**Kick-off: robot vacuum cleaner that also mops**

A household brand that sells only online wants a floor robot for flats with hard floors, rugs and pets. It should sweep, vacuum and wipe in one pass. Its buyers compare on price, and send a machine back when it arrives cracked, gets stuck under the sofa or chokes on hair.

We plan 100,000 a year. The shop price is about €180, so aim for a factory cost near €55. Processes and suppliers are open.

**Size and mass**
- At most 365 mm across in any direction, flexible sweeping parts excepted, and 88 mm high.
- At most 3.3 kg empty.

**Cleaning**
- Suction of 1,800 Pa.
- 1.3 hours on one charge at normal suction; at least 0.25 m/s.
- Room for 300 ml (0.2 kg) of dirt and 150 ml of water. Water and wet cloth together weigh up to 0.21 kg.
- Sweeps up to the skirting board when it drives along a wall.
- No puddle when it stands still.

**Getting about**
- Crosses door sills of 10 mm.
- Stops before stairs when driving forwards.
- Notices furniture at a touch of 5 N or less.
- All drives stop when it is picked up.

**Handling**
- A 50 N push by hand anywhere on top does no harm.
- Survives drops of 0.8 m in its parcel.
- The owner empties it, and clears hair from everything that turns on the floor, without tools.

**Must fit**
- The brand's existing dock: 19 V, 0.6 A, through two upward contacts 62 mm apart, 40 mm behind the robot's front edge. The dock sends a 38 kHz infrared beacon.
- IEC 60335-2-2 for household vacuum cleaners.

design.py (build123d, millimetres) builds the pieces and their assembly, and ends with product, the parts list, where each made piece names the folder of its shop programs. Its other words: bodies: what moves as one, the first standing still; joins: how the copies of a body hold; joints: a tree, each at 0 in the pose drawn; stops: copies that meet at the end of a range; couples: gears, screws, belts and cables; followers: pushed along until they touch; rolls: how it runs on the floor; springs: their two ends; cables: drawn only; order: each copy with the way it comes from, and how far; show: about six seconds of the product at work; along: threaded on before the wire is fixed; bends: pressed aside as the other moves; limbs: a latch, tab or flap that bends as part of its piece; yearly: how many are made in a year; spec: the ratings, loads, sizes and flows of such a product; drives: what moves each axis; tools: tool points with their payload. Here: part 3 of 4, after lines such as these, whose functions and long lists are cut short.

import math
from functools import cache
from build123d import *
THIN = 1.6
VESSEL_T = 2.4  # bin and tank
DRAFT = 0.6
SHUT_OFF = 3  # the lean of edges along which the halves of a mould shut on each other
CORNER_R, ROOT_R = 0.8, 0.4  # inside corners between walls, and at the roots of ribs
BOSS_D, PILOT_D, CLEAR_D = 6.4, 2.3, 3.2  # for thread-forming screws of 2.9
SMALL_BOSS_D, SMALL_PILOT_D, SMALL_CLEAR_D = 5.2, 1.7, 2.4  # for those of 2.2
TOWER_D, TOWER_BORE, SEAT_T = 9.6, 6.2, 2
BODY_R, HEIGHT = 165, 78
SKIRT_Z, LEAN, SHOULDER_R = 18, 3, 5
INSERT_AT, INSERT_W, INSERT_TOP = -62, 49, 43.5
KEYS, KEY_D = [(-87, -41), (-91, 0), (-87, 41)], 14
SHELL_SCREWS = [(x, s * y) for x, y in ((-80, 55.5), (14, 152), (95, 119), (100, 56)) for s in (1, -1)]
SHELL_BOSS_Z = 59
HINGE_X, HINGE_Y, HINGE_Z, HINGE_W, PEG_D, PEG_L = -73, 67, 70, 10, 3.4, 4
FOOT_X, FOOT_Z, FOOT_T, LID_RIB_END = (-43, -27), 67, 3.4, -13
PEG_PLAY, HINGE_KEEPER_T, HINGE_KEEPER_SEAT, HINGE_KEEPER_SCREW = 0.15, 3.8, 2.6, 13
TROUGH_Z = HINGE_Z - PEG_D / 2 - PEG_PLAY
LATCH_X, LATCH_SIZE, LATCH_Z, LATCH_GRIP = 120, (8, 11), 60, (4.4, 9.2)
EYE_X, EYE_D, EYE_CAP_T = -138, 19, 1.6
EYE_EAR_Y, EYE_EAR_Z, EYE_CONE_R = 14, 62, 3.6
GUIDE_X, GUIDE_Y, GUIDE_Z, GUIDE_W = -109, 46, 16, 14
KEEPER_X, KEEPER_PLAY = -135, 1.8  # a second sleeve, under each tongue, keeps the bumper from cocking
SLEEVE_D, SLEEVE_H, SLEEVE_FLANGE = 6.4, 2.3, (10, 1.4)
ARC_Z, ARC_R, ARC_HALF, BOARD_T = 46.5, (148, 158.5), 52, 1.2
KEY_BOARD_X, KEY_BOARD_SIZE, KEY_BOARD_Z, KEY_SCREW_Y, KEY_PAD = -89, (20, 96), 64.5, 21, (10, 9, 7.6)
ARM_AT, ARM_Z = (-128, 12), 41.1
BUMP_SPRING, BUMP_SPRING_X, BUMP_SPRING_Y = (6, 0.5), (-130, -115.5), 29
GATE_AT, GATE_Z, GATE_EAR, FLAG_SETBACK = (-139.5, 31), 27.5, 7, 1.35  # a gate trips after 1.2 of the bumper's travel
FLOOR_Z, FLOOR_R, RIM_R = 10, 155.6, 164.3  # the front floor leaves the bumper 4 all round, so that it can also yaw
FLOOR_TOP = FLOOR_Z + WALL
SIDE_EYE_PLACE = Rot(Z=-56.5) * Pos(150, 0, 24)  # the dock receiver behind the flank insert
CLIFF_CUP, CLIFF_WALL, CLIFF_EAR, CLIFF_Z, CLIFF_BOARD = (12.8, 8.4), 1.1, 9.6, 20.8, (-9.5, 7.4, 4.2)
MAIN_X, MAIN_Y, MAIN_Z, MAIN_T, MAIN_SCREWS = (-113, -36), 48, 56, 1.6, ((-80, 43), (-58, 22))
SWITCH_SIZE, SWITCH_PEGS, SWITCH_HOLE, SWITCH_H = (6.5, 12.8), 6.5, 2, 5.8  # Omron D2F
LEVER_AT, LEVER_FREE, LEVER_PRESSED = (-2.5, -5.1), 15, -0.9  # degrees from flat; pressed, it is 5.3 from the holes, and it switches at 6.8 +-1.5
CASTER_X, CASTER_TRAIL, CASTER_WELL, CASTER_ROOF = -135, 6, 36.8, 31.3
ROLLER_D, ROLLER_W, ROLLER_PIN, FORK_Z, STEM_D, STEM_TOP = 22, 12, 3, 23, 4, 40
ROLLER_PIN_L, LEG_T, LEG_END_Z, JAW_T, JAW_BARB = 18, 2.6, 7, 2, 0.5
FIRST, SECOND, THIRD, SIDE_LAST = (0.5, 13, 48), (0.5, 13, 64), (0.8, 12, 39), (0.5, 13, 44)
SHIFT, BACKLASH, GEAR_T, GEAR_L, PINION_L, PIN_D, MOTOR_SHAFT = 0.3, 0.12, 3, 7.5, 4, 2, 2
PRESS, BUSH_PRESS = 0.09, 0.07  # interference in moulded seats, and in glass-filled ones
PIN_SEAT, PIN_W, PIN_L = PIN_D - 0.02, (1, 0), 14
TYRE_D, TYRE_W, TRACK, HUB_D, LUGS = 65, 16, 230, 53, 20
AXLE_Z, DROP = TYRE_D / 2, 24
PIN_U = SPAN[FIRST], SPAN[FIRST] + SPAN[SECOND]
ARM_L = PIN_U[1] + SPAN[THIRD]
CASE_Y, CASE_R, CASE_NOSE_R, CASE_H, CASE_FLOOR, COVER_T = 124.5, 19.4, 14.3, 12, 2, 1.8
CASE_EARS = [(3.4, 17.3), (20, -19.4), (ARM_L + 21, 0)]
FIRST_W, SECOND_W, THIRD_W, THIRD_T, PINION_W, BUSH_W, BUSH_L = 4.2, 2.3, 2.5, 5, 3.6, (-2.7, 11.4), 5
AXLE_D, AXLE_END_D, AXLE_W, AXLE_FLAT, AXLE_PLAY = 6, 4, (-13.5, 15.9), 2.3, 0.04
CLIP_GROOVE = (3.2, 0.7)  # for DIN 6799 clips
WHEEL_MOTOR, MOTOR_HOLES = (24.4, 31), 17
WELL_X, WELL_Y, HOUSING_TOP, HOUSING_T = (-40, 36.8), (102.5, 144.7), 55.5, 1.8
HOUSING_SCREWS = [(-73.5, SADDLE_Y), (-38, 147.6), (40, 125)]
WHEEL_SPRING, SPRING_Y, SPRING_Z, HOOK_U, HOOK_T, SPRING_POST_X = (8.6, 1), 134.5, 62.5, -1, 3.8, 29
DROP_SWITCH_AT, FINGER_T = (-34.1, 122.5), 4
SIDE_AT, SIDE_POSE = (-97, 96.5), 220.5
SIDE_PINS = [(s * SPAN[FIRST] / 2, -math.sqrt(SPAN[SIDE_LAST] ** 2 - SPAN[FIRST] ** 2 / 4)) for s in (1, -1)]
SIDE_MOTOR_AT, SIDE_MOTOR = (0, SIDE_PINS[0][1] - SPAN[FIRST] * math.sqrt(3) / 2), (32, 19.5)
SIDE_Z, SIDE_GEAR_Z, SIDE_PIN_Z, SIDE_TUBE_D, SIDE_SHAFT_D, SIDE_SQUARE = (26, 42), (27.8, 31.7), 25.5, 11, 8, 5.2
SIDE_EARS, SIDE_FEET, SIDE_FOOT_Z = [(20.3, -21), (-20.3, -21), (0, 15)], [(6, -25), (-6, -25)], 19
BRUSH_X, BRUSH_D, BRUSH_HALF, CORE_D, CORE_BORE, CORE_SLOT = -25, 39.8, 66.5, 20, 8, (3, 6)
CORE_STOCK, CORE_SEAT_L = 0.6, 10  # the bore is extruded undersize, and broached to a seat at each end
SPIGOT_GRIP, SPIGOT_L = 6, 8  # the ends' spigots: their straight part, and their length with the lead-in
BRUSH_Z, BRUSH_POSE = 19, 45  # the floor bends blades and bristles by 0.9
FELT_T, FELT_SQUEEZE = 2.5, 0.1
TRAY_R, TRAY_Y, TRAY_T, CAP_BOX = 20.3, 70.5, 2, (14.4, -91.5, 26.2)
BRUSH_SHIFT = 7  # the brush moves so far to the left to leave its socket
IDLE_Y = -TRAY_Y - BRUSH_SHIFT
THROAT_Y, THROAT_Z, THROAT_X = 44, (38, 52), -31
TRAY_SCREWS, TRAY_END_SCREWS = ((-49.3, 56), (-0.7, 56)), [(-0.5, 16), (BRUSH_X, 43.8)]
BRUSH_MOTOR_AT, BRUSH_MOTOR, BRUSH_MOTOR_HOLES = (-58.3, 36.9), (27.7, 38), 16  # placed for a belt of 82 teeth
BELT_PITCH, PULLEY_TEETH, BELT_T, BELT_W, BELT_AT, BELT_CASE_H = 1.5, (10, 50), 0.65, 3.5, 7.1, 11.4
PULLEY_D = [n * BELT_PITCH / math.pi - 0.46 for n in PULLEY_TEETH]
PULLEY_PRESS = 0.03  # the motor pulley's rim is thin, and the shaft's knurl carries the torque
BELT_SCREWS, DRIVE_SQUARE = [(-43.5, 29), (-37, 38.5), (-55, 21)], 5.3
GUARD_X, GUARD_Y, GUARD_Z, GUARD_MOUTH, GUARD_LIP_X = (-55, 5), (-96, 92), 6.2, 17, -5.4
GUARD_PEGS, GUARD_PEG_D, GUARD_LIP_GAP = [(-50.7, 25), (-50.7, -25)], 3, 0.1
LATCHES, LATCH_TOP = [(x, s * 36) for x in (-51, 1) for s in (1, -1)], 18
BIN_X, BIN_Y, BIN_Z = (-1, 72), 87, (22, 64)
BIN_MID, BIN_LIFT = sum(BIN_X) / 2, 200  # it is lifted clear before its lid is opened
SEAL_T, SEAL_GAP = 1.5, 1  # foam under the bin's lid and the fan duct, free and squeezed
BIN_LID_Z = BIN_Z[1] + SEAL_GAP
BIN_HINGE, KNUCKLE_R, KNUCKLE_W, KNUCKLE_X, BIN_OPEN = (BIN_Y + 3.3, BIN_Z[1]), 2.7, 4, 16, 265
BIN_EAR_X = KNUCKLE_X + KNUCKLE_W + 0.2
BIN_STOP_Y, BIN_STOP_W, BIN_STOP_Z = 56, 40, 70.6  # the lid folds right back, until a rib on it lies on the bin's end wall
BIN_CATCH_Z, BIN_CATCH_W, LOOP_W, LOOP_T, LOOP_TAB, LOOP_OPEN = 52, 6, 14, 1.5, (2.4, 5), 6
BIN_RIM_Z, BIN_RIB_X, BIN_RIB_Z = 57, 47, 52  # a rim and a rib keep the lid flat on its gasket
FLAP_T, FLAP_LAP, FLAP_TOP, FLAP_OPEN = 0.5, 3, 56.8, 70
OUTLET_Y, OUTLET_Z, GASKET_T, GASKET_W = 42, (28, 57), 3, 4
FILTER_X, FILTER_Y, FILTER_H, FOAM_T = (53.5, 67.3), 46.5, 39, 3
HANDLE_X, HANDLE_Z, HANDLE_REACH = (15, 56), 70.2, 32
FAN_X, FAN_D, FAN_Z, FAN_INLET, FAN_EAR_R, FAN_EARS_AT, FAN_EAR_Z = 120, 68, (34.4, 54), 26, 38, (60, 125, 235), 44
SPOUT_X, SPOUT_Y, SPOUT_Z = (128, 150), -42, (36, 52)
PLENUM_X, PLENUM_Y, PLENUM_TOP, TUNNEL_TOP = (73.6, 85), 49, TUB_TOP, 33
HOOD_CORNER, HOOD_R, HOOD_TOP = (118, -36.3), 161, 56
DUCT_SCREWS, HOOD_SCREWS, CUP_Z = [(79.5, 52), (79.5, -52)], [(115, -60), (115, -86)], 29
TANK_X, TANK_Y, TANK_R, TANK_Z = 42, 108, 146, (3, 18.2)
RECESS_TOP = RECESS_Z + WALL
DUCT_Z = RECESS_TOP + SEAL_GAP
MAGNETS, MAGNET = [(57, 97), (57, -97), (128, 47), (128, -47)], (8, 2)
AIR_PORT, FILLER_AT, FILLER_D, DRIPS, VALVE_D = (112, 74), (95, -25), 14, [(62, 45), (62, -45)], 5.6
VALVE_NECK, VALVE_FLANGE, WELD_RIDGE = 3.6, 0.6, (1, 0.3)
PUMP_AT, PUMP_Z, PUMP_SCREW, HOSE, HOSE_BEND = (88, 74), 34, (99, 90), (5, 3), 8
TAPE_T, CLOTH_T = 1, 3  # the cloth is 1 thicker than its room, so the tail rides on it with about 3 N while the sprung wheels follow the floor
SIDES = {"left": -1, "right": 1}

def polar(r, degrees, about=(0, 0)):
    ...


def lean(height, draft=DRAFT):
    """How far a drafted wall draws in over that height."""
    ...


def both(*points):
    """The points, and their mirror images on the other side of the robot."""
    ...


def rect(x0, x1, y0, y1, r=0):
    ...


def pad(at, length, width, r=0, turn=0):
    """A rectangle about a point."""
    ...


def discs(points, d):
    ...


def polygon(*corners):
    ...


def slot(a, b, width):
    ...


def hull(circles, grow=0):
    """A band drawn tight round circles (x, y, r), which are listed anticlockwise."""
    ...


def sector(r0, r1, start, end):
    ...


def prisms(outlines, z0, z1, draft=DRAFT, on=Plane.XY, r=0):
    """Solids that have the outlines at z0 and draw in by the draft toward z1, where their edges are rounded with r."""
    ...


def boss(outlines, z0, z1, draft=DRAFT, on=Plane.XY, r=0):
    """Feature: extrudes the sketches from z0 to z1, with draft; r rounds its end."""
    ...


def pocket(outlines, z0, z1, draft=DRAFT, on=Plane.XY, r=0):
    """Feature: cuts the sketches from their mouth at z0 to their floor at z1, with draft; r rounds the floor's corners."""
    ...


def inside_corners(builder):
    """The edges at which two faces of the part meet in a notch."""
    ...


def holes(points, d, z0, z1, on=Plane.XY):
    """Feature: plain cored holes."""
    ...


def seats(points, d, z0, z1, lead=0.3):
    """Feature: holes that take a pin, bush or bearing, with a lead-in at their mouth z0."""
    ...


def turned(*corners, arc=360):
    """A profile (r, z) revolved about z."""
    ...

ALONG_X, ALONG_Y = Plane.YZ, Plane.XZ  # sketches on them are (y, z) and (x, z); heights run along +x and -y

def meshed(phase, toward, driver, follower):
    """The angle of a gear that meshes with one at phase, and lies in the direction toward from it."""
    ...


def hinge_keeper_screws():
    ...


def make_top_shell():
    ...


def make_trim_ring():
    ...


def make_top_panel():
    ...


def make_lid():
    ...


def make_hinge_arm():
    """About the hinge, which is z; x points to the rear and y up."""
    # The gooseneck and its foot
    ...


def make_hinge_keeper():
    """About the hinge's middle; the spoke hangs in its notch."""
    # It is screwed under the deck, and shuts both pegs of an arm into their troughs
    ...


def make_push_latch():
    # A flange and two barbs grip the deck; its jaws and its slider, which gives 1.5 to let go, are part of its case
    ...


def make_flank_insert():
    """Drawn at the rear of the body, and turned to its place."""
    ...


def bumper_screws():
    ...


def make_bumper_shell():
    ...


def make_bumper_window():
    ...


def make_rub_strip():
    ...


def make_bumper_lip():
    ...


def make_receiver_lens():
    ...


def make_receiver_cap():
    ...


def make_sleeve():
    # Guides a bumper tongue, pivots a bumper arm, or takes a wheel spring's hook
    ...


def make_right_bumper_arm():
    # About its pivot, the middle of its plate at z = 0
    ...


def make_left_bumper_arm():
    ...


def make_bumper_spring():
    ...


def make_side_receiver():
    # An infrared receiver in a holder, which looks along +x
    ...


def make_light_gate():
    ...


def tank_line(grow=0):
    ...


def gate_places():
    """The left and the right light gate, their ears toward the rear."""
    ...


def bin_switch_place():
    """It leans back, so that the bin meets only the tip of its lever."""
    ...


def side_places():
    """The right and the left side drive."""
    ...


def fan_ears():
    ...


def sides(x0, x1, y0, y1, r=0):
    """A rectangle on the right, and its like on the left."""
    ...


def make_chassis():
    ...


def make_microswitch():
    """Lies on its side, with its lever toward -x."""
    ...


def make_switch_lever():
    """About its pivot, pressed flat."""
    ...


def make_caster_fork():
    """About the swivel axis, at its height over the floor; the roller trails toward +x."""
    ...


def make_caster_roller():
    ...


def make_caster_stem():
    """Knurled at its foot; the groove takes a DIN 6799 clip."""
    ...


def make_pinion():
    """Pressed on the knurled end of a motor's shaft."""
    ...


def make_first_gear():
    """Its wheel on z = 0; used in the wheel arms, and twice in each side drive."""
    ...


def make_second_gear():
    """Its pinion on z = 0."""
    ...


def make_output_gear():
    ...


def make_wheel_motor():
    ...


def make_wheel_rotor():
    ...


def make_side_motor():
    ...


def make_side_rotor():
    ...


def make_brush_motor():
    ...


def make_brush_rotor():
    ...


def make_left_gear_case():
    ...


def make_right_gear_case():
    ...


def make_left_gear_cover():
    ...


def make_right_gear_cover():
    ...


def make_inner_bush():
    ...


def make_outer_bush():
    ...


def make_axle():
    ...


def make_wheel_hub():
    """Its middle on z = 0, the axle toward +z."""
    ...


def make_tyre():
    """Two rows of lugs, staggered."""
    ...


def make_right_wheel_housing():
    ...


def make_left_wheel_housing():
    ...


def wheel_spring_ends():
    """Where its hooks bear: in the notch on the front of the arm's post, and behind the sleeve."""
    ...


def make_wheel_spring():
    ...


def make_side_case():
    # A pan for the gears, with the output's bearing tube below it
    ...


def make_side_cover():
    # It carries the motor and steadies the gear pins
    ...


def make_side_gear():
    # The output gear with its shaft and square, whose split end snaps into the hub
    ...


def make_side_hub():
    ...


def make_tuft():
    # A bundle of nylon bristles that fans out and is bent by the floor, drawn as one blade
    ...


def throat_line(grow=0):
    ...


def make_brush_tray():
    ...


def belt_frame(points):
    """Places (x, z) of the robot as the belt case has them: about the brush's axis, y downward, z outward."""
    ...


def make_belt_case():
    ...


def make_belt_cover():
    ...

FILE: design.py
def make_brush_pulley():
    """Its hub runs in the bearing from z = 0."""
    d, count = PULLEY_D[1], PULLEY_TEETH[1]
    z0, z1 = BELT_AT - THIN - 0.2, BELT_AT - THIN + BELT_W + 0.3
    with BuildPart() as p:
        boss(discs([(0, 0)], d), z0, z1, 0)
        holes([polar(d / 2 - 0.1, 360 * k / count) for k in range(count)], 0.9, z0, z1)
        pocket(discs([(0, 0)], d - 4.4) - discs([(0, 0)], 12), z1, z0 + THIN, 0, r=CORNER_R)
        boss(discs([(0, 0)], 12), 5, z0, 0)
        boss(discs([(0, 0)], 10 + PRESS), 0, 5, 0)
        pocket(pad((0, 0), DRIVE_SQUARE + 0.3, DRIVE_SQUARE + 0.3, 0.6), 0, z1)
    return p.part


def make_motor_pulley():
    with BuildPart() as p:
        boss(discs([(0, 0)], PULLEY_D[0]), -0.1, BELT_W + 0.1, 0)
        holes([polar(PULLEY_D[0] / 2, 36 * k) for k in range(PULLEY_TEETH[0])], 0.8, -0.1, BELT_W + 0.1)
        boss(discs([(0, 0)], 7), -0.1, -3, 0)
        boss(discs([(0, 0)], 7), BELT_W + 0.1, BELT_W + 0.5, 0)
        holes([(0, 0)], 2.3 - PULLEY_PRESS, -3, BELT_W + 0.5)
    return p.part


def make_belt():
    # Its teeth are left off
    pulleys = [(0, 0, PULLEY_D[1] / 2), (*belt_frame([BRUSH_MOTOR_AT])[0], PULLEY_D[0] / 2)]
    with BuildPart() as p:
        boss(hull(pulleys, BELT_T) - hull(pulleys), 0, BELT_W, 0)
    return p.part


def core_corners():
    """The corners of the core's first dovetail slot."""
    mouth, floor = CORE_SLOT[0] / 2, CORE_SLOT[1]
    return [(floor, -mouth - 0.7), (CORE_D / 2 + 0.5, -mouth + 0.1), (CORE_D / 2 + 0.5, mouth - 0.1), (floor, mouth + 0.7)]


def core_bore(grow=0):
    """Two flats carry the torque."""
    return discs([(0, 0)], CORE_BORE + grow) & pad((0, 0), CORE_D, CORE_BORE - 1.2 + grow)


def core_section():
    return discs([(0, 0)], CORE_D) - core_bore(-CORE_STOCK) - [Rot(Z=90 * k) * polygon(*core_corners()) for k in range(4)]


def make_brush_core():
    with BuildPart() as p:
        boss(core_section(), -BRUSH_HALF, BRUSH_HALF, 0)
        for s in (1, -1):
            pocket(core_bore(), s * BRUSH_HALF, s * (BRUSH_HALF - CORE_SEAT_L), 0)
    return p.part


def strip_corners(root, tip):
    """The section of a strip that fills a slot of the core, and stands out to the brush's diameter."""
    mouth, floor, rim, end = CORE_SLOT[0] / 2, CORE_SLOT[1] + 0.05, CORE_D / 2, BRUSH_D / 2
    half = [(floor, mouth + 0.6), (rim, mouth - 0.1), (rim + 1, root / 2), (end, tip / 2)]
    return [(x, -y) for x, y in half] + half[::-1]


def make_brush_blade():
    with BuildPart() as p:
        boss(polygon(*strip_corners(1.6, 0.9)), -BRUSH_HALF, BRUSH_HALF, 0)
    return p.part


def make_bristle_strip():
    # A backing with a row of tufts, each drawn as a block
    with BuildPart() as p:
        boss(polygon(*strip_corners(2.2, 3)), -BRUSH_HALF, BRUSH_HALF, 0)
        pocket([rect(CORE_D / 2 + 0.5, BRUSH_D, z - 1, z + 1) for z in range(-60, 61, 6)], -3, 3, 0, ALONG_Y)
    return p.part


def brush_end():
    """What both ends have: a flange with a hair rim, a spigot for the core's bore, and a hub for the felt."""
    with BuildPart() as p:
        boss(discs([(0, 0)], CORE_D + 6), 0, 2.6, 0)
        pocket(discs([(0, 0)], CORE_D + 3), 2.6, THIN, 0)
        boss(core_bore(0.08), 0, -SPIGOT_GRIP, 0)
        boss(core_bore(0.08), -SPIGOT_GRIP, -SPIGOT_L, 8)
        boss(discs([(0, 0)], 8), THIN, 3.8, 0)
    return p.part


def make_drive_end():
    with BuildPart() as p:
        add(brush_end())
        boss(pad((0, 0), DRIVE_SQUARE, DRIVE_SQUARE, 0.6), 3.8, 10.5)
        pocket(discs([(0, 0)], CORE_BORE - 4.2), -SPIGOT_L, 2)
        pocket(discs([(0, 0)], 2), 10.5, 3.4)
    return p.part


def make_idle_end():
    with BuildPart() as p:
        add(brush_end())
        boss(discs([(0, 0)], 7), 3.8, 3.8 + BRUSH_SHIFT, 2)
        pocket(discs([(0, 0)], CORE_BORE - 4.2), -SPIGOT_L, 0.4)
        seats([(0, 0)], 3 - PRESS, 3.8 + BRUSH_SHIFT, 1.8)
    return p.part


def make_felt_washer():
    with BuildPart() as p:
        boss(discs([(0, 0)], CORE_D + 2), 0, FELT_T, 0)
        holes([(0, 0)], 7.8, 0, FELT_T)
    return p.part


def make_end_cap():
    """Holds the 683 bearing of the brush's idle end, and slides up into the tray. It pulls off the pin with its bearing."""
    side, felt = CAP_BOX[0] - 0.6, IDLE_Y - 0.3 + BRUSH_HALF + THIN + FELT_T - FELT_SQUEEZE
    with BuildPart() as p:
        boss(pad((0, 0), side, side, 2), 0, 6)
        pocket(pad((0, 0), side - 2.8, side - 2.8, 1), 6, THIN)
        boss(discs([(0, 0)], 9.2), THIN, 6)
        # A shroud covers the neck and runs on the felt, so that hair can't reach the bearing
        boss(discs([(0, 0)], 11.4), 0, felt)
        pocket(discs([(0, 0)], 7.9), felt, 0)
        seats([(0, 0)], 7 - PRESS, 0, 3)
        holes([(0, 0)], 5.4, 3, 4.6)
    return p.part


def barb(x, way, root, catch):
    """The section (x, z) of a snap arm, its face at x and its barb pointing the given way; a ramp of 45 degrees lets go at a hand's pull."""
    back = lean(catch - root, SHUT_OFF)
    corners = [(-back - 1.4, root), (-back, root), (0, catch), (0.7, catch + 0.7), (0.7, catch + 1.1), (-0.1, catch + 3.2), (-1.1, catch + 3.2)]
    return polygon(*[(x + way * out, z) for out, z in corners])


def latch_windows():
    """The room under each of the guard's barbs."""
    return prisms([pad((x + math.copysign(1.45, x - BRUSH_X), y), 2.3, 9.4) for x, y in LATCHES], GUARD_Z, LATCH_TOP + 0.8, SHUT_OFF)


def make_brush_guard():
    plate_top, cap_bottom = GUARD_Z + 1.8, BRUSH_Z - CAP_BOX[0] / 2 + 0.2
    with BuildPart() as p:
        boss(rect(*GUARD_X, *GUARD_Y, 4), FLOOR_Z, GUARD_Z, 12)
        pocket(polygon((GUARD_X[0], GUARD_Z), (GUARD_X[0] + 2, GUARD_Z), (GUARD_X[0], GUARD_Z + 2)), -100, 100, 0, ALONG_Y)  # rides over a sill
        pocket(rect(GUARD_X[0] + 1.8, GUARD_X[1] - 1.8, GUARD_Y[0] + 1.8, GUARD_Y[1] - 1.4, 2.4), FLOOR_Z, plate_top, 0)
        # The frame closes round the mouth and the belt case; two pegs take the push of a rug or a sill off its latches
        mouth = rect(BRUSH_X - GUARD_MOUTH, BRUSH_X + GUARD_MOUTH, -BRUSH_HALF - 3.2, TRAY_Y + BELT_CASE_H + THIN + 0.5)
        pocket(mouth, GUARD_Z, FLOOR_Z, 1.5)
        boss(discs(GUARD_PEGS, GUARD_PEG_D), plate_top, FLOOR_TOP - 0.5)
        boss(rect(GUARD_LIP_X - THIN, GUARD_LIP_X, -BRUSH_HALF, BRUSH_HALF), GUARD_Z, GUARD_Z - 2.6, 1)
        # A saddle under the end cap, and a rib behind it
        boss(pad((BRUSH_X, IDLE_Y - 3.6), 10, THIN), plate_top, cap_bottom)
        boss(pad((BRUSH_X, IDLE_Y - 7.6), 10, 1.8), plate_top, BRUSH_Z + 2)
        add(latch_windows(), mode=Mode.SUBTRACT)
        for x, y in LATCHES:
            way = math.copysign(1, x - BRUSH_X)
            with BuildPart():
                boss(pad((x, y), 10, 8), GUARD_Z, 2 * LATCH_TOP)
                add(prisms(barb(x + way, way, plate_top - 0.5, LATCH_TOP - 0.1), -50, 50, 0, ALONG_Y), mode=Mode.INTERSECT)
    return p.part


def make_guard_lip():
    with BuildPart() as p:
        boss(pad((0, 0), 2 * BRUSH_HALF, GUARD_Z - GUARD_LIP_GAP, 0.8), 0, 1, 0)
    return p.part


# ---------------------------------------------------------------- Bin, filters and fan
def bin_line(grow=0):
    return rect(BIN_X[0] - grow, BIN_X[1] + grow, -BIN_Y - grow, BIN_Y + grow, 6 + grow)


def outlet_line(grow=0):
    return rect(-OUTLET_Y - grow, OUTLET_Y + grow, OUTLET_Z[0] - grow, OUTLET_Z[1] + grow, 2 + grow)


def knuckles(reach, y0):
    """Two knuckles of the bin's hinge in plan, so far to each side of its middle."""
    return [rect(x - KNUCKLE_W / 2, x + KNUCKLE_W / 2, y0, BIN_HINGE[0] + KNUCKLE_R) for x in (BIN_MID - reach, BIN_MID + reach)]


def loop_face():
    """The inner face (y, z) of the lid's loop, from its root to the tip of its finger tab."""
    y, bend = -BIN_Y - 0.2, BIN_CATCH_Z - 2.5
    return [(y, BIN_LID_Z), (y, bend), (y - LOOP_TAB[0], bend - LOOP_TAB[1])]


def make_bin():
    floor = BIN_Z[0] + VESSEL_T
    with BuildPart() as p:
        boss(bin_line(), BIN_Z[1], BIN_Z[0], r=1.5 * VESSEL_T)
        pocket(bin_line(-VESSEL_T), BIN_Z[1], floor, r=VESSEL_T / 2)
        # Rails for the filter frame
        top = floor + FILTER_H - 1
        boss(sides(FILTER_X[0] - 2.4, BIN_X[1] - 1, FILTER_Y + 0.2, FILTER_Y + 2.2) + sides(FILTER_X[0] - 2.4, FILTER_X[0] - 0.4, FILTER_Y - 2.8, FILTER_Y + 2.2), floor, top)
        fillet(inside_corners(p), ROOT_R)
        lands = [polygon((y - 0.7, floor), (y + 0.7, floor), (y + 0.25, top - 2), (y - 0.25, top - 2)) for y in (FILTER_Y - 1.2, 1.2 - FILTER_Y)]
        boss(lands, FILTER_X[0] - 1.2, FILTER_X[0], 0, ALONG_X)  # undrafted, so that the filter's gasket is squeezed evenly
        pocket(throat_line(), BIN_X[0] - 1, BIN_X[0] + 4, 0, ALONG_X)
        pocket(outlet_line(), BIN_X[1] - 4, BIN_X[1] + 1, 0, ALONG_X)
        # The lid's catch on the left end, and its hinge on the right, both outside its seal
        catch = polygon(*[(-BIN_Y - out, BIN_CATCH_Z + up) for out, up in ((-0.5, 0), (1, 0), (1, 0.5), (-0.5, 3.2))])
        boss(catch, BIN_MID - BIN_CATCH_W / 2, BIN_MID + BIN_CATCH_W / 2, 0, ALONG_X)
        neck = rect(BIN_Y - 1, BIN_HINGE[0], BIN_HINGE[1] - KNUCKLE_R + 0.1, BIN_HINGE[1])
        with BuildPart():
            for z in (BIN_Z[0], HEIGHT):
                boss(knuckles(KNUCKLE_X, BIN_Y - 2), BIN_Z[1], z)
            add(prisms(neck + discs([BIN_HINGE], 2 * KNUCKLE_R - 0.2), *BIN_X, 0, ALONG_X), mode=Mode.INTERSECT)
        holes([BIN_HINGE], PIN_D + 0.25, *BIN_X, ALONG_X)
    return p.part


def make_bin_lid():
    z0, z1 = BIN_LID_Z, BIN_LID_Z + VESSEL_T
    face, loop_x = loop_face(), (BIN_MID - LOOP_W / 2, BIN_MID + LOOP_W / 2)
    with BuildPart() as p:
        boss([bin_line(), rect(*loop_x, face[0][0] - LOOP_T, 0)], z0, z1, 0)
        # A rim inside the gasket, cut back over the filter; a rib; and two ribs that hold the filter down
        filter_top = BIN_Z[0] + VESSEL_T + FILTER_H + 0.2
        boss(bin_line(-3.1) - bin_line(-4.6), z0, BIN_RIM_Z)
        pocket(rect(FILTER_X[0], BIN_X[1], -FILTER_Y - 3.2, FILTER_Y + 3.2), BIN_RIM_Z, filter_top)
        boss(pad((BIN_RIB_X, 0), 1.8, 2 * BIN_Y - 7.6), z0, BIN_RIB_Z)
        boss([pad(at, 10, 1.4) for at in both((sum(FILTER_X) / 2, FILTER_Y - 8))], z0, filter_top, 0)
        # One loop, which a finger pulls off its catch by the tab with 5 N
        boss(polygon(*face, *[(y - LOOP_T, z) for y, z in face[::-1]]), *loop_x, 0, ALONG_X)
        pocket(pad((BIN_MID, BIN_CATCH_Z + 1.65), BIN_CATCH_W + 0.6, 3.4), BIN_Y - 1, BIN_Y + 3, 0, ALONG_Y)
        # Two round ears, which clear the bin's wall all the way, and the rib that stops the open lid
        front = BIN_HINGE[0] - KNUCKLE_R
        neck = polygon((BIN_Y, z1), (BIN_Y, z0), (front, z0), (front, BIN_HINGE[1]), polar(KNUCKLE_R, 80, BIN_HINGE))
        for x in (BIN_MID - BIN_EAR_X, BIN_MID + BIN_EAR_X):
            boss(neck + discs([BIN_HINGE], 2 * KNUCKLE_R), x - KNUCKLE_W / 2, x + KNUCKLE_W / 2, 0, ALONG_X)
        holes([BIN_HINGE], PIN_SEAT, *BIN_X, ALONG_X)
        boss(pad((BIN_MID, BIN_STOP_Y), BIN_STOP_W, THIN), z1, BIN_STOP_Z)
        # Lugs for the handle's pins, and rests for its bar
        lugs = [pad((x, 0), 3, 6) for x in (HANDLE_X[0] - 3.7, HANDLE_X[1] + 3.7)]
        boss(lugs, z1, HANDLE_Z + 2.8)
        holes([(0, HANDLE_Z)], PIN_D + 0.25, BIN_X[0], BIN_X[1], ALONG_X)
        boss([pad(at, 8, THIN) for at in both((sum(HANDLE_X) / 2, HANDLE_REACH))], z1, HANDLE_Z - 1.5, 0)
    return p.part


def make_inlet_flap():
    """Its upper edge on the x axis. Taped inside the bin above the inlet; the air lifts it, and dirt presses it shut."""
    with BuildPart() as p:
        boss(rect(-THROAT_Y - FLAP_LAP, THROAT_Y + FLAP_LAP, THROAT_Z[0] - FLAP_LAP - FLAP_TOP, 0, 2), 0, FLAP_T, 0)
    return p.part


def make_bin_handle():
    """About its pins, which lie along x."""
    half = (HANDLE_X[1] - HANDLE_X[0]) / 2
    with BuildPart() as p:
        with BuildSketch() as s:
            add(rect(-half - 2, half + 2, -20, HANDLE_REACH + 4, 8))
            add(rect(2 - half, half - 2, -30, HANDLE_REACH - 4, 6), mode=Mode.SUBTRACT)
            add(rect(-50, 50, -30, 0), mode=Mode.SUBTRACT)
        boss(s.sketch, -1.5, 1.5, 0)
        for side in (1, -1):
            boss(discs([(0, 0)], 5.2), side * (half - 2), side * (half + 2), 0, ALONG_X)
        holes([(0, 0)], PIN_SEAT, -half - 3, half + 3, ALONG_X)
    return p.part


def make_filter_frame():
    """Its grille, the coarse screen, on z = 0."""
    depth = FILTER_X[1] - FILTER_X[0]
    with BuildPart() as p:
        boss(pad((0, 0), 2 * FILTER_Y, FILTER_H, 2), depth, 0)
        pocket(pad((0, 0), 2 * FILTER_Y - 2.8, FILTER_H - 2.8, 0.9), depth, 1.4, r=0.7)
        pocket([pad((7 * (k - 5.5), y), 5.4, 15.6) for k in range(12) for y in (-8.7, 8.7)], 0, 1.4, 0)
    return p.part


def make_foam_filter():
    with BuildPart() as p:
        boss(pad((0, 0), 2 * FILTER_Y - 3.2, FILTER_H - 3.2, 1), 0, FOAM_T, 0)
    return p.part

def make_pleated_filter():
    depth, half = FILTER_X[1] - FILTER_X[0] - 1.4 - FOAM_T, FILTER_Y - 1.55
    with BuildPart() as p:
        boss(pad((0, 0), 2 * half, FILTER_H - 3.1, 0.8), 0, depth, 0)
        folds = [polygon((x - 1.5, z), (x + 1.5, z), (x, depth - z + math.copysign(0.6, z - 1))) for k in range(43) for x, z in [(2 * (k - 21), depth * (k % 2))]]
        pocket(folds, 3 - FILTER_H / 2, FILTER_H / 2 - 3, 0, ALONG_Y)
    return p.part


def gasket(half, heights):
    with BuildPart() as p:
        width, height = 2 * half, heights[1] - heights[0]
        boss(pad((0, 0), width + 2 * GASKET_W, height + 2 * GASKET_W, 2 + GASKET_W), 0, GASKET_T, 0)
        pocket(pad((0, 0), width, height, 2), 0, GASKET_T, 0)
    return p.part


def make_throat_gasket():
    return gasket(THROAT_Y, THROAT_Z)


def make_outlet_gasket():
    return gasket(OUTLET_Y, OUTLET_Z)


def make_filter_gasket():
    drop = BIN_Z[0] + VESSEL_T + FILTER_H / 2 - sum(OUTLET_Z) / 2
    with BuildPart() as p:
        boss(pad((0, 0), 2 * FILTER_Y - 0.4, FILTER_H - 1, 1.5), 0, GASKET_T, 0)
        pocket(pad((0, -drop), 2 * OUTLET_Y, OUTLET_Z[1] - OUTLET_Z[0], 2), 0, GASKET_T, 0)
    return p.part


def make_lid_gasket():
    with BuildPart() as p:
        boss(bin_line() - bin_line(-3), 0, SEAL_T, 0)
    return p.part


def duct_lines(inset=0):
    """The fan duct in plan: its plenum behind the bin, and its tunnel under the fan."""
    plenum = rect(PLENUM_X[0] + inset, PLENUM_X[1] - inset, inset - PLENUM_Y, PLENUM_Y - inset, max(3 - inset, 0.9))
    return plenum, discs([(FAN_X, 0)], 44 - 2 * inset) + rect(PLENUM_X[0] + 4, FAN_X, inset - 22, 22 - inset)


def make_duct_gasket():
    with BuildPart() as p:
        for feature, inset in ((boss, 0), (pocket, 2 * THIN)):
            with BuildSketch(mode=Mode.PRIVATE) as s:
                add(duct_lines(inset))
                fillet([v for v in s.vertices() if v.X < FAN_X - 1 and abs(v.Y) < PLENUM_Y / 2], 1 + inset)
            feature(s.sketch, 0, SEAL_T, 0)
    return p.part


def make_fan_gasket():
    with BuildPart() as p:
        boss(discs([(0, 0)], FAN_INLET + 12), 0, 2, 0)
        holes([(0, 0)], FAN_INLET, 0, 2)
    return p.part


def cups(points, base=RECESS_TOP):
    """Feature: cups that sit over the chassis' posts and take a screw."""
    boss(discs(points, SMALL_BOSS_D + 3.6), base, CUP_Z + THIN)
    pocket(discs(points, SMALL_BOSS_D + 0.6), base, CUP_Z)
    holes(points, SMALL_CLEAR_D, CUP_Z, CUP_Z + THIN)


def make_fan_duct():
    tops = PLENUM_TOP, TUNNEL_TOP
    with BuildPart() as p:
        for outline, top in zip(duct_lines(), tops):
            boss(outline, DUCT_Z, top, r=CORNER_R + THIN)
        fillet(inside_corners(p), CORNER_R)
        for outline, top in zip(duct_lines(THIN), tops):
            pocket(outline, DUCT_Z, top - THIN, r=CORNER_R)
        cups(DUCT_SCREWS, DUCT_Z)
        pocket(outlet_line(), PLENUM_X[0] - 1, PLENUM_X[0] + 3, 0, ALONG_X)
        holes([(FAN_X, 0)], FAN_INLET, TUNNEL_TOP - THIN, TUNNEL_TOP)
    return p.part


def hood_drum():
    """Bounds the exhaust duct's open side, whose edges lean with the top shell."""
    return prisms(discs([(0, 0)], 2 * HOOD_R), RECESS_TOP, HEIGHT, LEAN)[0]


def hood_room():
    """The exhaust duct's inside, with the notch for the fan's spout."""
    top = SPOUT_Z[1] + 0.2
    flare = lean(top - RECESS_TOP, SHUT_OFF)
    with BuildPart() as p:
        boss(rect(HOOD_CORNER[0] + THIN, 200, HOOD_CORNER[1] - THIN, -200, 1.4), RECESS_TOP, HOOD_TOP - THIN, r=CORNER_R)
        boss(rect(SPOUT_X[0] - flare - 0.3, SPOUT_X[1] + flare + 0.3, HOOD_CORNER[1] + flare, SPOUT_Y), RECESS_TOP, top, SHUT_OFF)
        add(hood_drum(), mode=Mode.INTERSECT)
    return p.part


def make_exhaust_duct():
    with BuildPart() as p:
        boss(rect(HOOD_CORNER[0], 200, HOOD_CORNER[1], -200, 3), RECESS_TOP, HOOD_TOP, r=CORNER_R + THIN)
        add(hood_drum(), mode=Mode.INTERSECT)
        add(hood_room(), mode=Mode.SUBTRACT)
        cups(HOOD_SCREWS)
    return p.part


def make_fan():
    """Scroll housing with its stator, about its axis; the inlet is underneath."""
    z0, z1 = FAN_Z
    x0, x1 = (x - FAN_X for x in SPOUT_X)
    ears = [polar(FAN_EAR_R, a) for a in FAN_EARS_AT]
    with BuildPart() as p:
        boss(discs([(0, 0)], FAN_D), z0, z1, 0)
        fillet(p.edges().filter_by(GeomType.CIRCLE), 2)
        boss(rect(x0, x1, SPOUT_Y, 0), *SPOUT_Z, 0)
        boss([slot((0, 0), at, 8) for at in ears], FAN_EAR_Z, FAN_EAR_Z + SEAT_T, 0)
        boss(discs([(0, 0)], 30), z1, z1 + 3.5, 0)
        holes([(0, 0)], FAN_D - 3, z0 + 1.5, z1 - 1.5)
        pocket(rect(x0 + 1.2, x1 - 1.2, SPOUT_Y, 0), SPOUT_Z[0] + 1.2, SPOUT_Z[1] - 1.2, 0)
        boss(discs([(0, 0)], 20), z1 - 7, z1, 0)
        holes([(0, 0)], FAN_INLET, z0, z0 + 2)
        holes([(0, 0)], 3.04, z1 - 7, z1 + 2)
        holes(ears, CLEAR_D, FAN_EAR_Z, FAN_EAR_Z + SEAT_T)
    return p.part


def make_impeller():
    z0, z1 = FAN_Z[0] + 2.2, FAN_Z[1] - 9
    with BuildPart() as p:
        boss(discs([(0, 0)], 60) - discs([(0, 0)], FAN_INLET - 2), z0, z0 + 1, 0)
        boss(discs([(0, 0)], 60), z1 - 1, z1, 0)
        boss([slot(polar(13, a), polar(29, a + 45), 1) for a in range(0, 360, 40)], z0 + 1, z1 - 1, 0)
        boss(discs([(0, 0)], 24) - discs([(0, 0)], 20.8), z1, FAN_Z[1] - 2, 0)
        boss(discs([(0, 0)], 3), z1, FAN_Z[1] + 1.8, 0)
    return p.part


# ---------------------------------------------------------------- Water
def make_tank_base():
    floor, rim = TANK_Z[0] + VESSEL_T, TANK_Z[1] - VESSEL_T - WELD_RIDGE[1]
    with BuildPart() as p:
        boss(tank_line(), rim, TANK_Z[0], 3)
        pocket(tank_line(-VESSEL_T), rim, floor, 3, r=VESSEL_T / 2)
        boss([pad((x, y), 1.8, 36) for x, y in ((75, 0), (120, 0), (85, 65), (85, -65))], floor, rim)  # baffles, which also carry the top
        # The valves are sunk flush with the floor, so that the tank runs dry
        holes(DRIPS, VALVE_D - 0.3, floor - VALVE_FLANGE, floor)
        holes(DRIPS, VALVE_NECK - 0.3, TANK_Z[0], floor)
    return p.part


def make_tank_top():
    under, top, finger = TANK_Z[1] - VESSEL_T, TANK_Z[1], (FILLER_AT[0], FILLER_AT[1] - 20)
    with BuildPart() as p:
        boss(tank_line(), under, top, 0)
        # The energy director for the ultrasonic weld, drawn before it melts into the seam
        boss(tank_line((WELD_RIDGE[0] - VESSEL_T) / 2) - tank_line((-WELD_RIDGE[0] - VESSEL_T) / 2), under, under - WELD_RIDGE[1], 50)
        boss(tank_line(-VESSEL_T - 0.25) - tank_line(-VESSEL_T - 1.45), under, under - 1.6, 0)
        boss([discs(MAGNETS, MAGNET[0] + 3), discs([FILLER_AT], FILLER_D + 9), slot(FILLER_AT, finger, 14), discs([AIR_PORT], 13)], under, top - 2 * THIN, 0)
        holes(MAGNETS, MAGNET[0] + 0.1, top, top - MAGNET[1])
        pocket([discs([FILLER_AT], FILLER_D + 6), slot(FILLER_AT, finger, 11), discs([AIR_PORT], 10)], top, top - THIN, 0)
        pocket([discs([FILLER_AT], FILLER_D), discs([AIR_PORT], 6.4)], top, top - 2 * THIN, 0)
    return p.part


def make_tank_plug():
    """Squeezed 0.3 in the filler, with a bead behind its edge and a tab to pull it by."""
    r = FILLER_D / 2 + 0.3
    with BuildPart() as p:
        add(turned((0, 1.4), (r + 2.3, 1.4), (r + 2.3, 0), (r, 0), (r, -THIN), (r + 0.25, -2.1), (r - 0.7, -4), (r - 2, -4), (r - 2.1, 0), (0, 0)))
        boss(slot((0, 0), (0, -14), 8), 0, 1.4, 0)
    return p.part


def make_tank_grommet():
    """Squeezed 0.3 between the tank and the chassis' spigot, with a bead behind the hole's edge."""
    r, bore = 3.35, (HOSE[1] + 0.2) / 2
    with BuildPart() as p:
        add(turned((bore + 0.5, 1.4), (4.7, 1.4), (4.7, 0), (r, 0), (r, -THIN), (r + 0.25, -2.1), (r - 0.4, -3.4), (bore, -3.4), (bore, 0.6)))
    return p.part


def make_drip_valve():
    r, neck, under = VALVE_D / 2, VALVE_NECK / 2, VESSEL_T - VALVE_FLANGE
    with BuildPart() as p:
        add(turned((0.3, 0), (neck, 0), (neck, under), (r, under), (r, VESSEL_T), (neck - 0.6, VESSEL_T), (0.3, 0.5)))
    return p.part


def make_tape():
    """It holds the cloth to its very edges, and has a hole under each valve."""
    with BuildPart() as p:
        boss(tank_line(-1), 0, TAPE_T, 0)
        holes(DRIPS, 8, 0, TAPE_T)
    return p.part


def make_cloth():
    with BuildPart() as p:
        boss(tank_line(-1), 0, CLOTH_T, 0)
    return p.part


def make_pump():
    """About its nozzle's axis, which points to +x."""
    ear = PUMP_SCREW[0] - PUMP_AT[0], PUMP_SCREW[1] - PUMP_AT[1]
    with BuildPart() as p:
        boss(pad((0, 0), 14, 14, 3), 6, -9, 0, ALONG_Y)
        boss(discs([(0, 0)], 15.4) & rect(-6, 6, -7, 7), -9, -28, 0, ALONG_Y)
        boss(slot((0, ear[1]), ear, 6), CUP_Z - PUMP_Z, CUP_Z - PUMP_Z + THIN, 0)
        boss(discs([(0, 0)], HOSE[1] + 0.3), 7, 12, 0, ALONG_X)
        holes([(0, 0)], 1.6, 2, 12, ALONG_X)
        holes([ear], SMALL_CLEAR_D, -10, 0)
    return p.part


def hose_run():
    """The hose's straight lengths: from the pump to its bend, and from there down on to the nipple."""
    return AIR_PORT[0] - PUMP_AT[0] - 7.5 - HOSE_BEND, PUMP_Z - RECESS_TOP - 0.5 - HOSE_BEND


def make_hose():
    out, down = hose_run()
    with BuildPart() as p:
        with BuildLine() as path:
            FilletPolyline((0, 0, 0), (out + HOSE_BEND, 0, 0), (out + HOSE_BEND, 0, -down - HOSE_BEND), radius=HOSE_BEND)
        with BuildSketch(Plane.YZ):
            Circle(HOSE[0] / 2)
            Circle(HOSE[1] / 2, mode=Mode.SUBTRACT)
        sweep(path=path.line)
    return p.part


# ---------------------------------------------------------------- Boards
def arc_line():
    with BuildSketch() as s:
        add(sector(*ARC_R, 180 - ARC_HALF, 180 + ARC_HALF))
        add(rect(-ARC_R[0] - 2, EYE_X + 5.5, -9, 9))
        fillet(s.vertices(), 1)
    return s.sketch


def bare_board(outline, screws, d, thickness=BOARD_T):
    with BuildPart() as p:
        boss(outline, 0, thickness, 0)
        holes(screws, d, 0, thickness)
    return p.part


def make_main_board():
    return bare_board(rect(*MAIN_X, -MAIN_Y, MAIN_Y, 3), both(*MAIN_SCREWS), CLEAR_D, MAIN_T)


def make_key_board():
    return bare_board(pad((KEY_BOARD_X, 0), *KEY_BOARD_SIZE, 2), both((KEY_BOARD_X, KEY_SCREW_Y)), SMALL_CLEAR_D)


def make_bumper_board():
    return bare_board(arc_line(), bumper_screws(), CLEAR_D)


def make_cliff_board():
    with BuildSketch() as s:
        add([rect(*CLIFF_BOARD[:2], -CLIFF_BOARD[2], CLIFF_BOARD[2]), slot((0, 0), (CLIFF_EAR, 0), 5.8)])
        fillet([v for v in s.vertices() if abs(v.Y) > CLIFF_BOARD[2] - 0.1], 1)
    return bare_board(s.sketch, [(CLIFF_EAR, 0)], SMALL_CLEAR_D)


def make_key_pad():
    """Conductive foam, from the key board up to the panel."""
    with BuildPart() as p:
        boss(discs([(0, 0)], KEY_PAD[0]), 0, KEY_PAD[1], 0)
    return p.part


# ---------------------------------------------------------------- Standard parts
def screw(d, length, head_d, head_h, point):
    with BuildPart() as p:
        add(turned((0, -length), (d / 2 - point[0], -length), (d / 2, point[1] - length), (d / 2, 0), (head_d / 2, 0), (head_d / 2, head_h * 0.55), (head_d / 3, head_h), (0, head_h)))
        pocket([pad((0, 0), d, d / 4, 0, a) for a in (0, 90)], head_h, head_h * 0.4, 0)
    return p.part


def tapping(d, length):
    return screw(d, length, 1.9 * d, 0.83 * d, (0.4 * d, 0.8 * d))


def pan_head(d, length):
    return screw(d, length, *{2.5: (5, 2.1), 3: (5.6, 2.4)}[d], (0.12 * d, 0.12 * d))


def ring(bore, outside, width):
    with BuildPart() as p:
        boss(discs([(0, 0)], outside), 0, width, 0)
        if bore:
            holes([(0, 0)], bore, 0, width)
    return p.part


def dowel(d, length):
    with BuildPart() as p:
        add(ring(0, d, length))
        chamfer(p.edges().filter_by(GeomType.CIRCLE), d / 10)
    return p.part


def make_clip():
    with BuildPart() as p:
        add(ring(CLIP_GROOVE[0], 7, 0.6))
        pocket(polygon((0, -1.35), (5, -2.2), (5, 2.2), (0, 1.35)), 0, 0.6, 0)
    return p.part


# ---------------------------------------------------------------- Places
FLIP = Rot(X=180)
UPRIGHT = ALONG_X.location  # lays a flat piece across the robot, its z toward the rear
BELT_PLACE = Pos(BRUSH_X, TRAY_Y, BRUSH_Z) * Rot(X=-90)
BRUSH_MOTOR_PLACE = BELT_PLACE * Pos(*belt_frame([BRUSH_MOTOR_AT])[0]) * Rot(Z=30)
BRUSH_PLACE = Pos(BRUSH_X, 0, BRUSH_Z) * Rot(X=-90) * Rot(Z=BRUSH_POSE)
FLAP_PLACE = Pos(BIN_X[0] + VESSEL_T + lean(BIN_Z[1] - FLAP_TOP), 0, FLAP_TOP) * Rot(Y=-DRAFT) * UPRIGHT
FILTER_PLACE = Pos(FILTER_X[0], 0, BIN_Z[0] + VESSEL_T + FILTER_H / 2) * UPRIGHT
ROLLER_PLACE = Pos(CASTER_X + CASTER_TRAIL, 0, ROLLER_D / 2) * Rot(X=-90)
CAP_PLACE = Pos(BRUSH_X, IDLE_Y - 0.3, BRUSH_Z) * Rot(X=90)
FIRST_PHASE = meshed(0, 0, *FIRST[1:])
SECOND_PHASE = meshed(FIRST_PHASE, 0, *SECOND[1:])
WHEEL_PHASE = meshed(SECOND_PHASE, 0, *THIRD[1:])


def in_arms(u=0, v=0, w=0, turn=0):
    """That place in the left and in the right wheel arm."""
    return [Pos(-ARM_L, s * CASE_Y, AXLE_Z) * Rot(X=-90 * s) * Pos(u, -s * v, w) * Rot(Z=turn) for s in SIDES.values()]


def in_side_drives(at=(0, 0), z=0, turns=(0, 0)):
    """That place in the left and in the right side drive."""
    return [place * Pos(*at, z) * Rot(Z=turn) for place, turn in zip(side_places()[::-1], turns)]


def side_phases(brush):
    """The angles of a side drive's output, its two gears and its pinion."""
    lower = meshed(brush, math.degrees(math.atan2(*SIDE_PINS[0][::-1])), *SIDE_LAST[:0:-1])
    upper = meshed(lower, 180, *FIRST[:0:-1])
    return brush, lower, upper, meshed(upper, -60, *FIRST[:0:-1])


def lay(part, places, turn=Location()):
    return [place * turn * part for place in places]


def at_height(points, z):
    return [Pos(*at, z) for at in points]


def mirror_pair(x, y):
    return [(x, s * y) for s in SIDES.values()]


SIDE_TURNS = list(zip(side_phases(SIDE_POSE - 180), side_phases(360 - SIDE_POSE)))
SIDE_MOTOR_Z = SIDE_Z[1] + THIN
SLEEVE_PLACES = at_height(mirror_pair(GUIDE_X, GUIDE_Y), GUIDE_Z) + at_height(mirror_pair(*ARM_AT), ARM_Z - 1.1) + at_height(mirror_pair(SPRING_POST_X, SPRING_Y), SPRING_Z - SLEEVE_H / 2)
SLEEVE_PLACES += [place * FLIP for place in at_height(mirror_pair(KEEPER_X, GUIDE_Y), GUIDE_Z)]
SWITCH_PLACES = [Pos(DROP_SWITCH_AT[0], -DROP_SWITCH_AT[1], HOUSING_TOP + SWITCH_H) * FLIP, Pos(*DROP_SWITCH_AT, HOUSING_TOP), bin_switch_place()]
LEVER_ANGLES = LEVER_FREE, LEVER_FREE, LEVER_PRESSED
LEVER_PLACES = [place * Pos(*LEVER_AT) * Rot(Z=angle) for place, angle in zip(SWITCH_PLACES, LEVER_ANGLES)]
HINGE_ARM_PLACES = [Pos(*at, HINGE_Z) * Rot(X=90) for at in mirror_pair(HINGE_X, HINGE_Y)]

if __name__ == "__main__":
    large, small, short = tapping(2.9, 9.5), tapping(2.2, 9.5), tapping(2.2, 6.5)
    first_gear, pinion = make_first_gear(), make_pinion()
    assembly = Compound(children=[
        Pos() * make_chassis(),  # Chassis-1
        Pos() * make_top_shell(),  # Top shell-1
        Pos() * make_trim_ring(),  # Trim ring-1
        Pos() * make_top_panel(),  # Top panel-1
        Pos() * make_lid(),  # Lid-1
        *lay(make_hinge_arm(), HINGE_ARM_PLACES),  # Hinge arm
        *lay(small, at_height([at for x in FOOT_X for at in mirror_pair(x, HINGE_Y)], FOOT_Z - FOOT_T), FLIP),  # Hinge screw
        *lay(make_hinge_keeper(), at_height(mirror_pair(HINGE_X, HINGE_Y), TROUGH_Z - HINGE_KEEPER_T)),  # Hinge keeper
        *lay(short, at_height(hinge_keeper_screws(), TROUGH_Z - HINGE_KEEPER_SEAT), FLIP),  # Keeper screw
        Pos(LATCH_X, 0, LATCH_Z) * make_push_latch(),  # Push latch-1
        Rot(Z=INSERT_AT) * make_flank_insert(),  # Flank insert-1
        *lay(large, at_height(SHELL_SCREWS, SHELL_BOSS_Z - SEAT_T), FLIP),  # Shell screw
        Pos(Z=KEY_BOARD_Z) * make_key_board(),  # Key board-1
        *lay(make_key_pad(), at_height(KEYS, KEY_BOARD_Z + BOARD_T)),  # Key pad
        *lay(short, at_height(both((KEY_BOARD_X, KEY_SCREW_Y)), KEY_BOARD_Z), FLIP),  # Key board screw

        Pos() * make_bumper_shell(),  # Bumper shell-1
        Pos() * make_bumper_window(),  # Bumper window-1
        Pos() * make_rub_strip(),  # Rub strip-1
        Pos() * make_bumper_lip(),  # Bumper lip-1
        Pos(Z=ARC_Z) * make_bumper_board(),  # Bumper board-1
        *lay(large, at_height(bumper_screws(), ARC_Z - SEAT_T), FLIP),  # Bumper screw
        Pos(EYE_X, 0) * make_receiver_lens(),  # Receiver lens-1
        Pos(EYE_X, 0, HEIGHT - EYE_CAP_T) * make_receiver_cap(),  # Receiver cap-1
        *lay(short, at_height(both((EYE_X, EYE_EAR_Y)), EYE_EAR_Z - THIN), FLIP),  # Receiver screw
        Pos(ARM_AT[0], -ARM_AT[1], ARM_Z) * make_left_bumper_arm(),  # Left bumper arm-1
        Pos(*ARM_AT, ARM_Z) * make_right_bumper_arm(),  # Right bumper arm-1
        *lay(make_bumper_spring(), at_height(mirror_pair(BUMP_SPRING_X[0], BUMP_SPRING_Y), ARM_Z), Rot(Y=90)),  # Bumper spring
        *lay(make_sleeve(), SLEEVE_PLACES),  # Sleeve
        *lay(large, SLEEVE_PLACES, Pos(Z=SLEEVE_H + SLEEVE_FLANGE[1])),  # Sleeve screw
        *lay(make_light_gate(), gate_places()),  # Light gate
        SIDE_EYE_PLACE * make_side_receiver(),  # Side receiver-1
        *lay(small, [*gate_places(), SIDE_EYE_PLACE], Pos(-GATE_EAR, 0, THIN)),  # Sensor screw

        Pos(-ARM_L, -CASE_Y, AXLE_Z) * Rot(X=90) * make_left_gear_case(),  # Left gear case-1
        Pos(-ARM_L, CASE_Y, AXLE_Z) * Rot(X=90) * make_right_gear_case(),  # Right gear case-1
        Pos(-ARM_L, -CASE_Y, AXLE_Z) * Rot(X=90) * make_left_gear_cover(),  # Left gear cover-1
        Pos(-ARM_L, CASE_Y, AXLE_Z) * Rot(X=90) * make_right_gear_cover(),  # Right gear cover-1
        *lay(small, [place for ear in CASE_EARS for place in in_arms(*ear, CASE_H + COVER_T)]),  # Gear cover screw
        *lay(make_wheel_motor(), [in_arms()[0], in_arms(turn=180)[1]]),  # Wheel motor
        *lay(make_wheel_rotor(), in_arms()),  # Wheel rotor
        *lay(pan_head(3, 5), [place for s in (1, -1) for place in in_arms(0, s * MOTOR_HOLES / 2, CASE_FLOOR)]),  # Wheel motor screw
        *lay(pinion, in_arms(w=PINION_W) + in_side_drives(SIDE_MOTOR_AT, SIDE_MOTOR_Z - PINION_W - PINION_L - 0.2, SIDE_TURNS[3])),  # Pinion
        *lay(dowel(PIN_D, PIN_L), in_arms(PIN_U[0], w=PIN_W[0]) + in_arms(PIN_U[1], w=PIN_W[1])),  # Gear pin
        *lay(first_gear, in_arms(PIN_U[0], 0, FIRST_W, FIRST_PHASE)),  # First gear
        *lay(make_second_gear(), in_arms(PIN_U[1], 0, SECOND_W, SECOND_PHASE)),  # Second gear
        *lay(make_output_gear(), in_arms(ARM_L, 0, THIRD_W, WHEEL_PHASE)),  # Output gear
        *lay(make_axle(), in_arms(ARM_L, turn=WHEEL_PHASE)),  # Axle
        *lay(make_clip(), in_arms(ARM_L, w=THIRD_W + THIRD_T + 0.05)),  # Axle clip
        *lay(make_inner_bush(), in_arms(ARM_L, w=BUSH_W[0])),  # Inner bush
        *lay(make_outer_bush(), in_arms(ARM_L, w=BUSH_W[1])),  # Outer bush
        *lay(make_wheel_hub(), in_arms(ARM_L, 0, TRACK / 2 - CASE_Y, WHEEL_PHASE)),  # Wheel hub
        *lay(make_tyre(), in_arms(ARM_L, 0, TRACK / 2 - CASE_Y, WHEEL_PHASE)),  # Tyre
        *lay(pan_head(3, 8), in_arms(ARM_L, w=AXLE_W[0] - THIN), FLIP),  # Wheel screw
        Pos() * make_left_wheel_housing(),  # Left wheel housing-1
        Pos() * make_right_wheel_housing(),  # Right wheel housing-1
        *lay(large, at_height(both(*HOUSING_SCREWS), AXLE_Z + SEAT_T)),  # Housing screw
        *lay(make_wheel_spring(), at_height(mirror_pair(wheel_spring_ends()[0], SPRING_Y), SPRING_Z), Rot(Y=90)),  # Wheel spring
        *lay(make_microswitch(), SWITCH_PLACES),  # Microswitch
        *lay(make_switch_lever(), LEVER_PLACES),  # Switch lever

        Pos(CASTER_X, 0) * make_caster_fork(),  # Caster fork-1
        Pos(CASTER_X, 0, FORK_Z + 1) * make_caster_stem(),  # Caster stem-1
        Pos(CASTER_X, 0, STEM_TOP + 0.25) * make_clip(),  # Caster clip-1
        ROLLER_PLACE * make_caster_roller(),  # Caster roller-1
        ROLLER_PLACE * Pos(Z=-ROLLER_PIN_L / 2) * dowel(ROLLER_PIN, ROLLER_PIN_L),  # Roller pin-1

        *lay(make_side_case(), in_side_drives()),  # Side case
        *lay(make_side_cover(), in_side_drives()),  # Side cover
        *lay(small, [place for ear in SIDE_EARS for place in in_side_drives(ear, SIDE_MOTOR_Z)]),  # Side cover screw
        *lay(large, [place for foot in SIDE_FEET for place in in_side_drives(foot, SIDE_FOOT_Z - SEAT_T)], FLIP),  # Side case screw
        *lay(make_side_motor(), in_side_drives(SIDE_MOTOR_AT, SIDE_MOTOR_Z, (90, 90)), FLIP),  # Side motor
        *lay(make_side_rotor(), in_side_drives(SIDE_MOTOR_AT, SIDE_MOTOR_Z), FLIP),  # Side rotor
        *lay(pan_head(2.5, 5), [place for a in (0, 180) for place in in_side_drives(polar(MOTOR_HOLES / 2, a, SIDE_MOTOR_AT), SIDE_Z[1])], FLIP),  # Side motor screw
        *lay(dowel(PIN_D, 16), [place for at in SIDE_PINS for place in in_side_drives(at, SIDE_PIN_Z)]),  # Side pin
        *lay(first_gear, [place for k in (0, 1) for place in in_side_drives(SIDE_PINS[k], SIDE_GEAR_Z[k] + GEAR_L, SIDE_TURNS[k + 1])], FLIP),  # First gear
        *lay(make_side_gear(), in_side_drives(turns=SIDE_TURNS[0])),  # Side gear
        *lay(make_side_hub(), in_side_drives(turns=SIDE_TURNS[0])),  # Side hub
        *lay(make_tuft(), [place * Rot(Z=120 * k) for k in range(3) for place in in_side_drives(turns=SIDE_TURNS[0])]),  # Tuft

        Pos() * make_brush_tray(),  # Brush tray-1
        *lay(small, at_height(both(*TRAY_SCREWS), FLOOR_Z), FLIP),  # Tray screw
        BELT_PLACE * make_belt_case(),  # Belt case-1
        *lay(small, [BELT_PLACE * place for place in at_height(belt_frame(TRAY_END_SCREWS), THIN)]),  # Belt case screw
        BELT_PLACE * Pos(Z=BELT_CASE_H) * make_belt_cover(),  # Belt cover-1
        *lay(small, [BELT_PLACE * place for place in at_height(belt_frame(BELT_SCREWS), BELT_CASE_H + THIN)]),  # Belt cover screw
        BRUSH_MOTOR_PLACE * make_brush_motor(),  # Brush motor-1
        BRUSH_MOTOR_PLACE * make_brush_rotor(),  # Brush rotor-1
        *lay(pan_head(2.5, 5), [BRUSH_MOTOR_PLACE * place for place in at_height(both((0, BRUSH_MOTOR_HOLES / 2)), THIN)]),  # Brush motor screw
        BRUSH_MOTOR_PLACE * Pos(Z=BELT_AT) * make_motor_pulley(),  # Motor pulley-1
        BELT_PLACE * Pos(Z=BELT_AT) * make_belt(),  # Belt-1
        BELT_PLACE * Pos(Z=THIN) * Rot(Z=BRUSH_POSE) * make_brush_pulley(),  # Brush pulley-1
        BELT_PLACE * Pos(Z=THIN) * ring(10, 12.9, 5),  # Pulley bearing inner-1
        BELT_PLACE * Pos(Z=THIN) * ring(12.9, 19, 5),  # Pulley bearing outer-1
        BRUSH_PLACE * make_brush_core(),  # Brush core-1
        *lay(make_brush_blade(), [BRUSH_PLACE * Rot(Z=a) for a in (0, 180)]),  # Brush blade
        *lay(make_bristle_strip(), [BRUSH_PLACE * Rot(Z=a) for a in (90, 270)]),  # Bristle strip
        BRUSH_PLACE * Pos(Z=BRUSH_HALF) * make_drive_end(),  # Drive end-1
        BRUSH_PLACE * FLIP * Pos(Z=BRUSH_HALF) * make_idle_end(),  # Idle end-1
        *lay(make_felt_washer(), [BRUSH_PLACE, BRUSH_PLACE * FLIP], Pos(Z=BRUSH_HALF + THIN)),  # Felt washer
        BRUSH_PLACE * FLIP * Pos(Z=BRUSH_HALF + 1.8) * dowel(3, 14),  # Brush pin-1
        CAP_PLACE * make_end_cap(),  # End cap-1
        CAP_PLACE * ring(3, 4.3, 3),  # Cap bearing inner-1
        CAP_PLACE * ring(4.3, 7, 3),  # Cap bearing outer-1
        Pos() * make_brush_guard(),  # Brush guard-1
        Pos(GUARD_LIP_X, 0, (GUARD_Z + GUARD_LIP_GAP) / 2) * UPRIGHT * make_guard_lip(),  # Guard lip-1

        Pos() * make_bin(),  # Bin-1
        FLAP_PLACE * make_inlet_flap(),  # Inlet flap-1
        Pos() * make_bin_lid(),  # Bin lid-1
        *lay(dowel(PIN_D, 8), [Pos(BIN_MID + s * (KNUCKLE_X + KNUCKLE_W / 2 + 0.1) - 4, *BIN_HINGE) for s in (-1, 1)], Rot(Y=90)),  # Bin hinge pin
        Pos(Z=BIN_LID_Z - SEAL_T) * make_lid_gasket(),  # Lid gasket-1
        Pos(sum(HANDLE_X) / 2, 0, HANDLE_Z) * make_bin_handle(),  # Bin handle-1
        *lay(dowel(PIN_D, 8), [Pos(x, 0, HANDLE_Z) for x in (HANDLE_X[0] - 5.4, HANDLE_X[1] - 2.6)], Rot(Y=90)),  # Handle pin
        FILTER_PLACE * make_filter_frame(),  # Filter frame-1
        FILTER_PLACE * Pos(Z=1.4) * make_foam_filter(),  # Foam filter-1
        FILTER_PLACE * Pos(Z=1.4 + FOAM_T) * make_pleated_filter(),  # Pleated filter-1
        FILTER_PLACE * Pos(Z=FILTER_X[1] - FILTER_X[0]) * make_filter_gasket(),  # Filter gasket-1
        Pos(BRUSH_X + TRAY_R + TRAY_T - lean(sum(THROAT_Z) / 2 - FLOOR_TOP), 0, sum(THROAT_Z) / 2) * Rot(Y=-DRAFT) * UPRIGHT * make_throat_gasket(),  # Throat gasket-1
        Pos(PLENUM_X[0] + lean(sum(OUTLET_Z) / 2 - DUCT_Z), 0, sum(OUTLET_Z) / 2) * Rot(Y=DRAFT) * UPRIGHT * Pos(Z=-GASKET_T) * make_outlet_gasket(),  # Outlet gasket-1
        Pos() * make_fan_duct(),  # Fan duct-1
        Pos(Z=RECESS_TOP) * make_duct_gasket(),  # Duct gasket-1
        Pos(FAN_X, 0, TUNNEL_TOP) * make_fan_gasket(),  # Fan gasket-1
        Pos(FAN_X, 0) * make_fan(),  # Fan-1
        Pos(FAN_X, 0) * make_impeller(),  # Impeller-1
        *lay(large, at_height(fan_ears(), FAN_EAR_Z + SEAT_T)),  # Fan screw
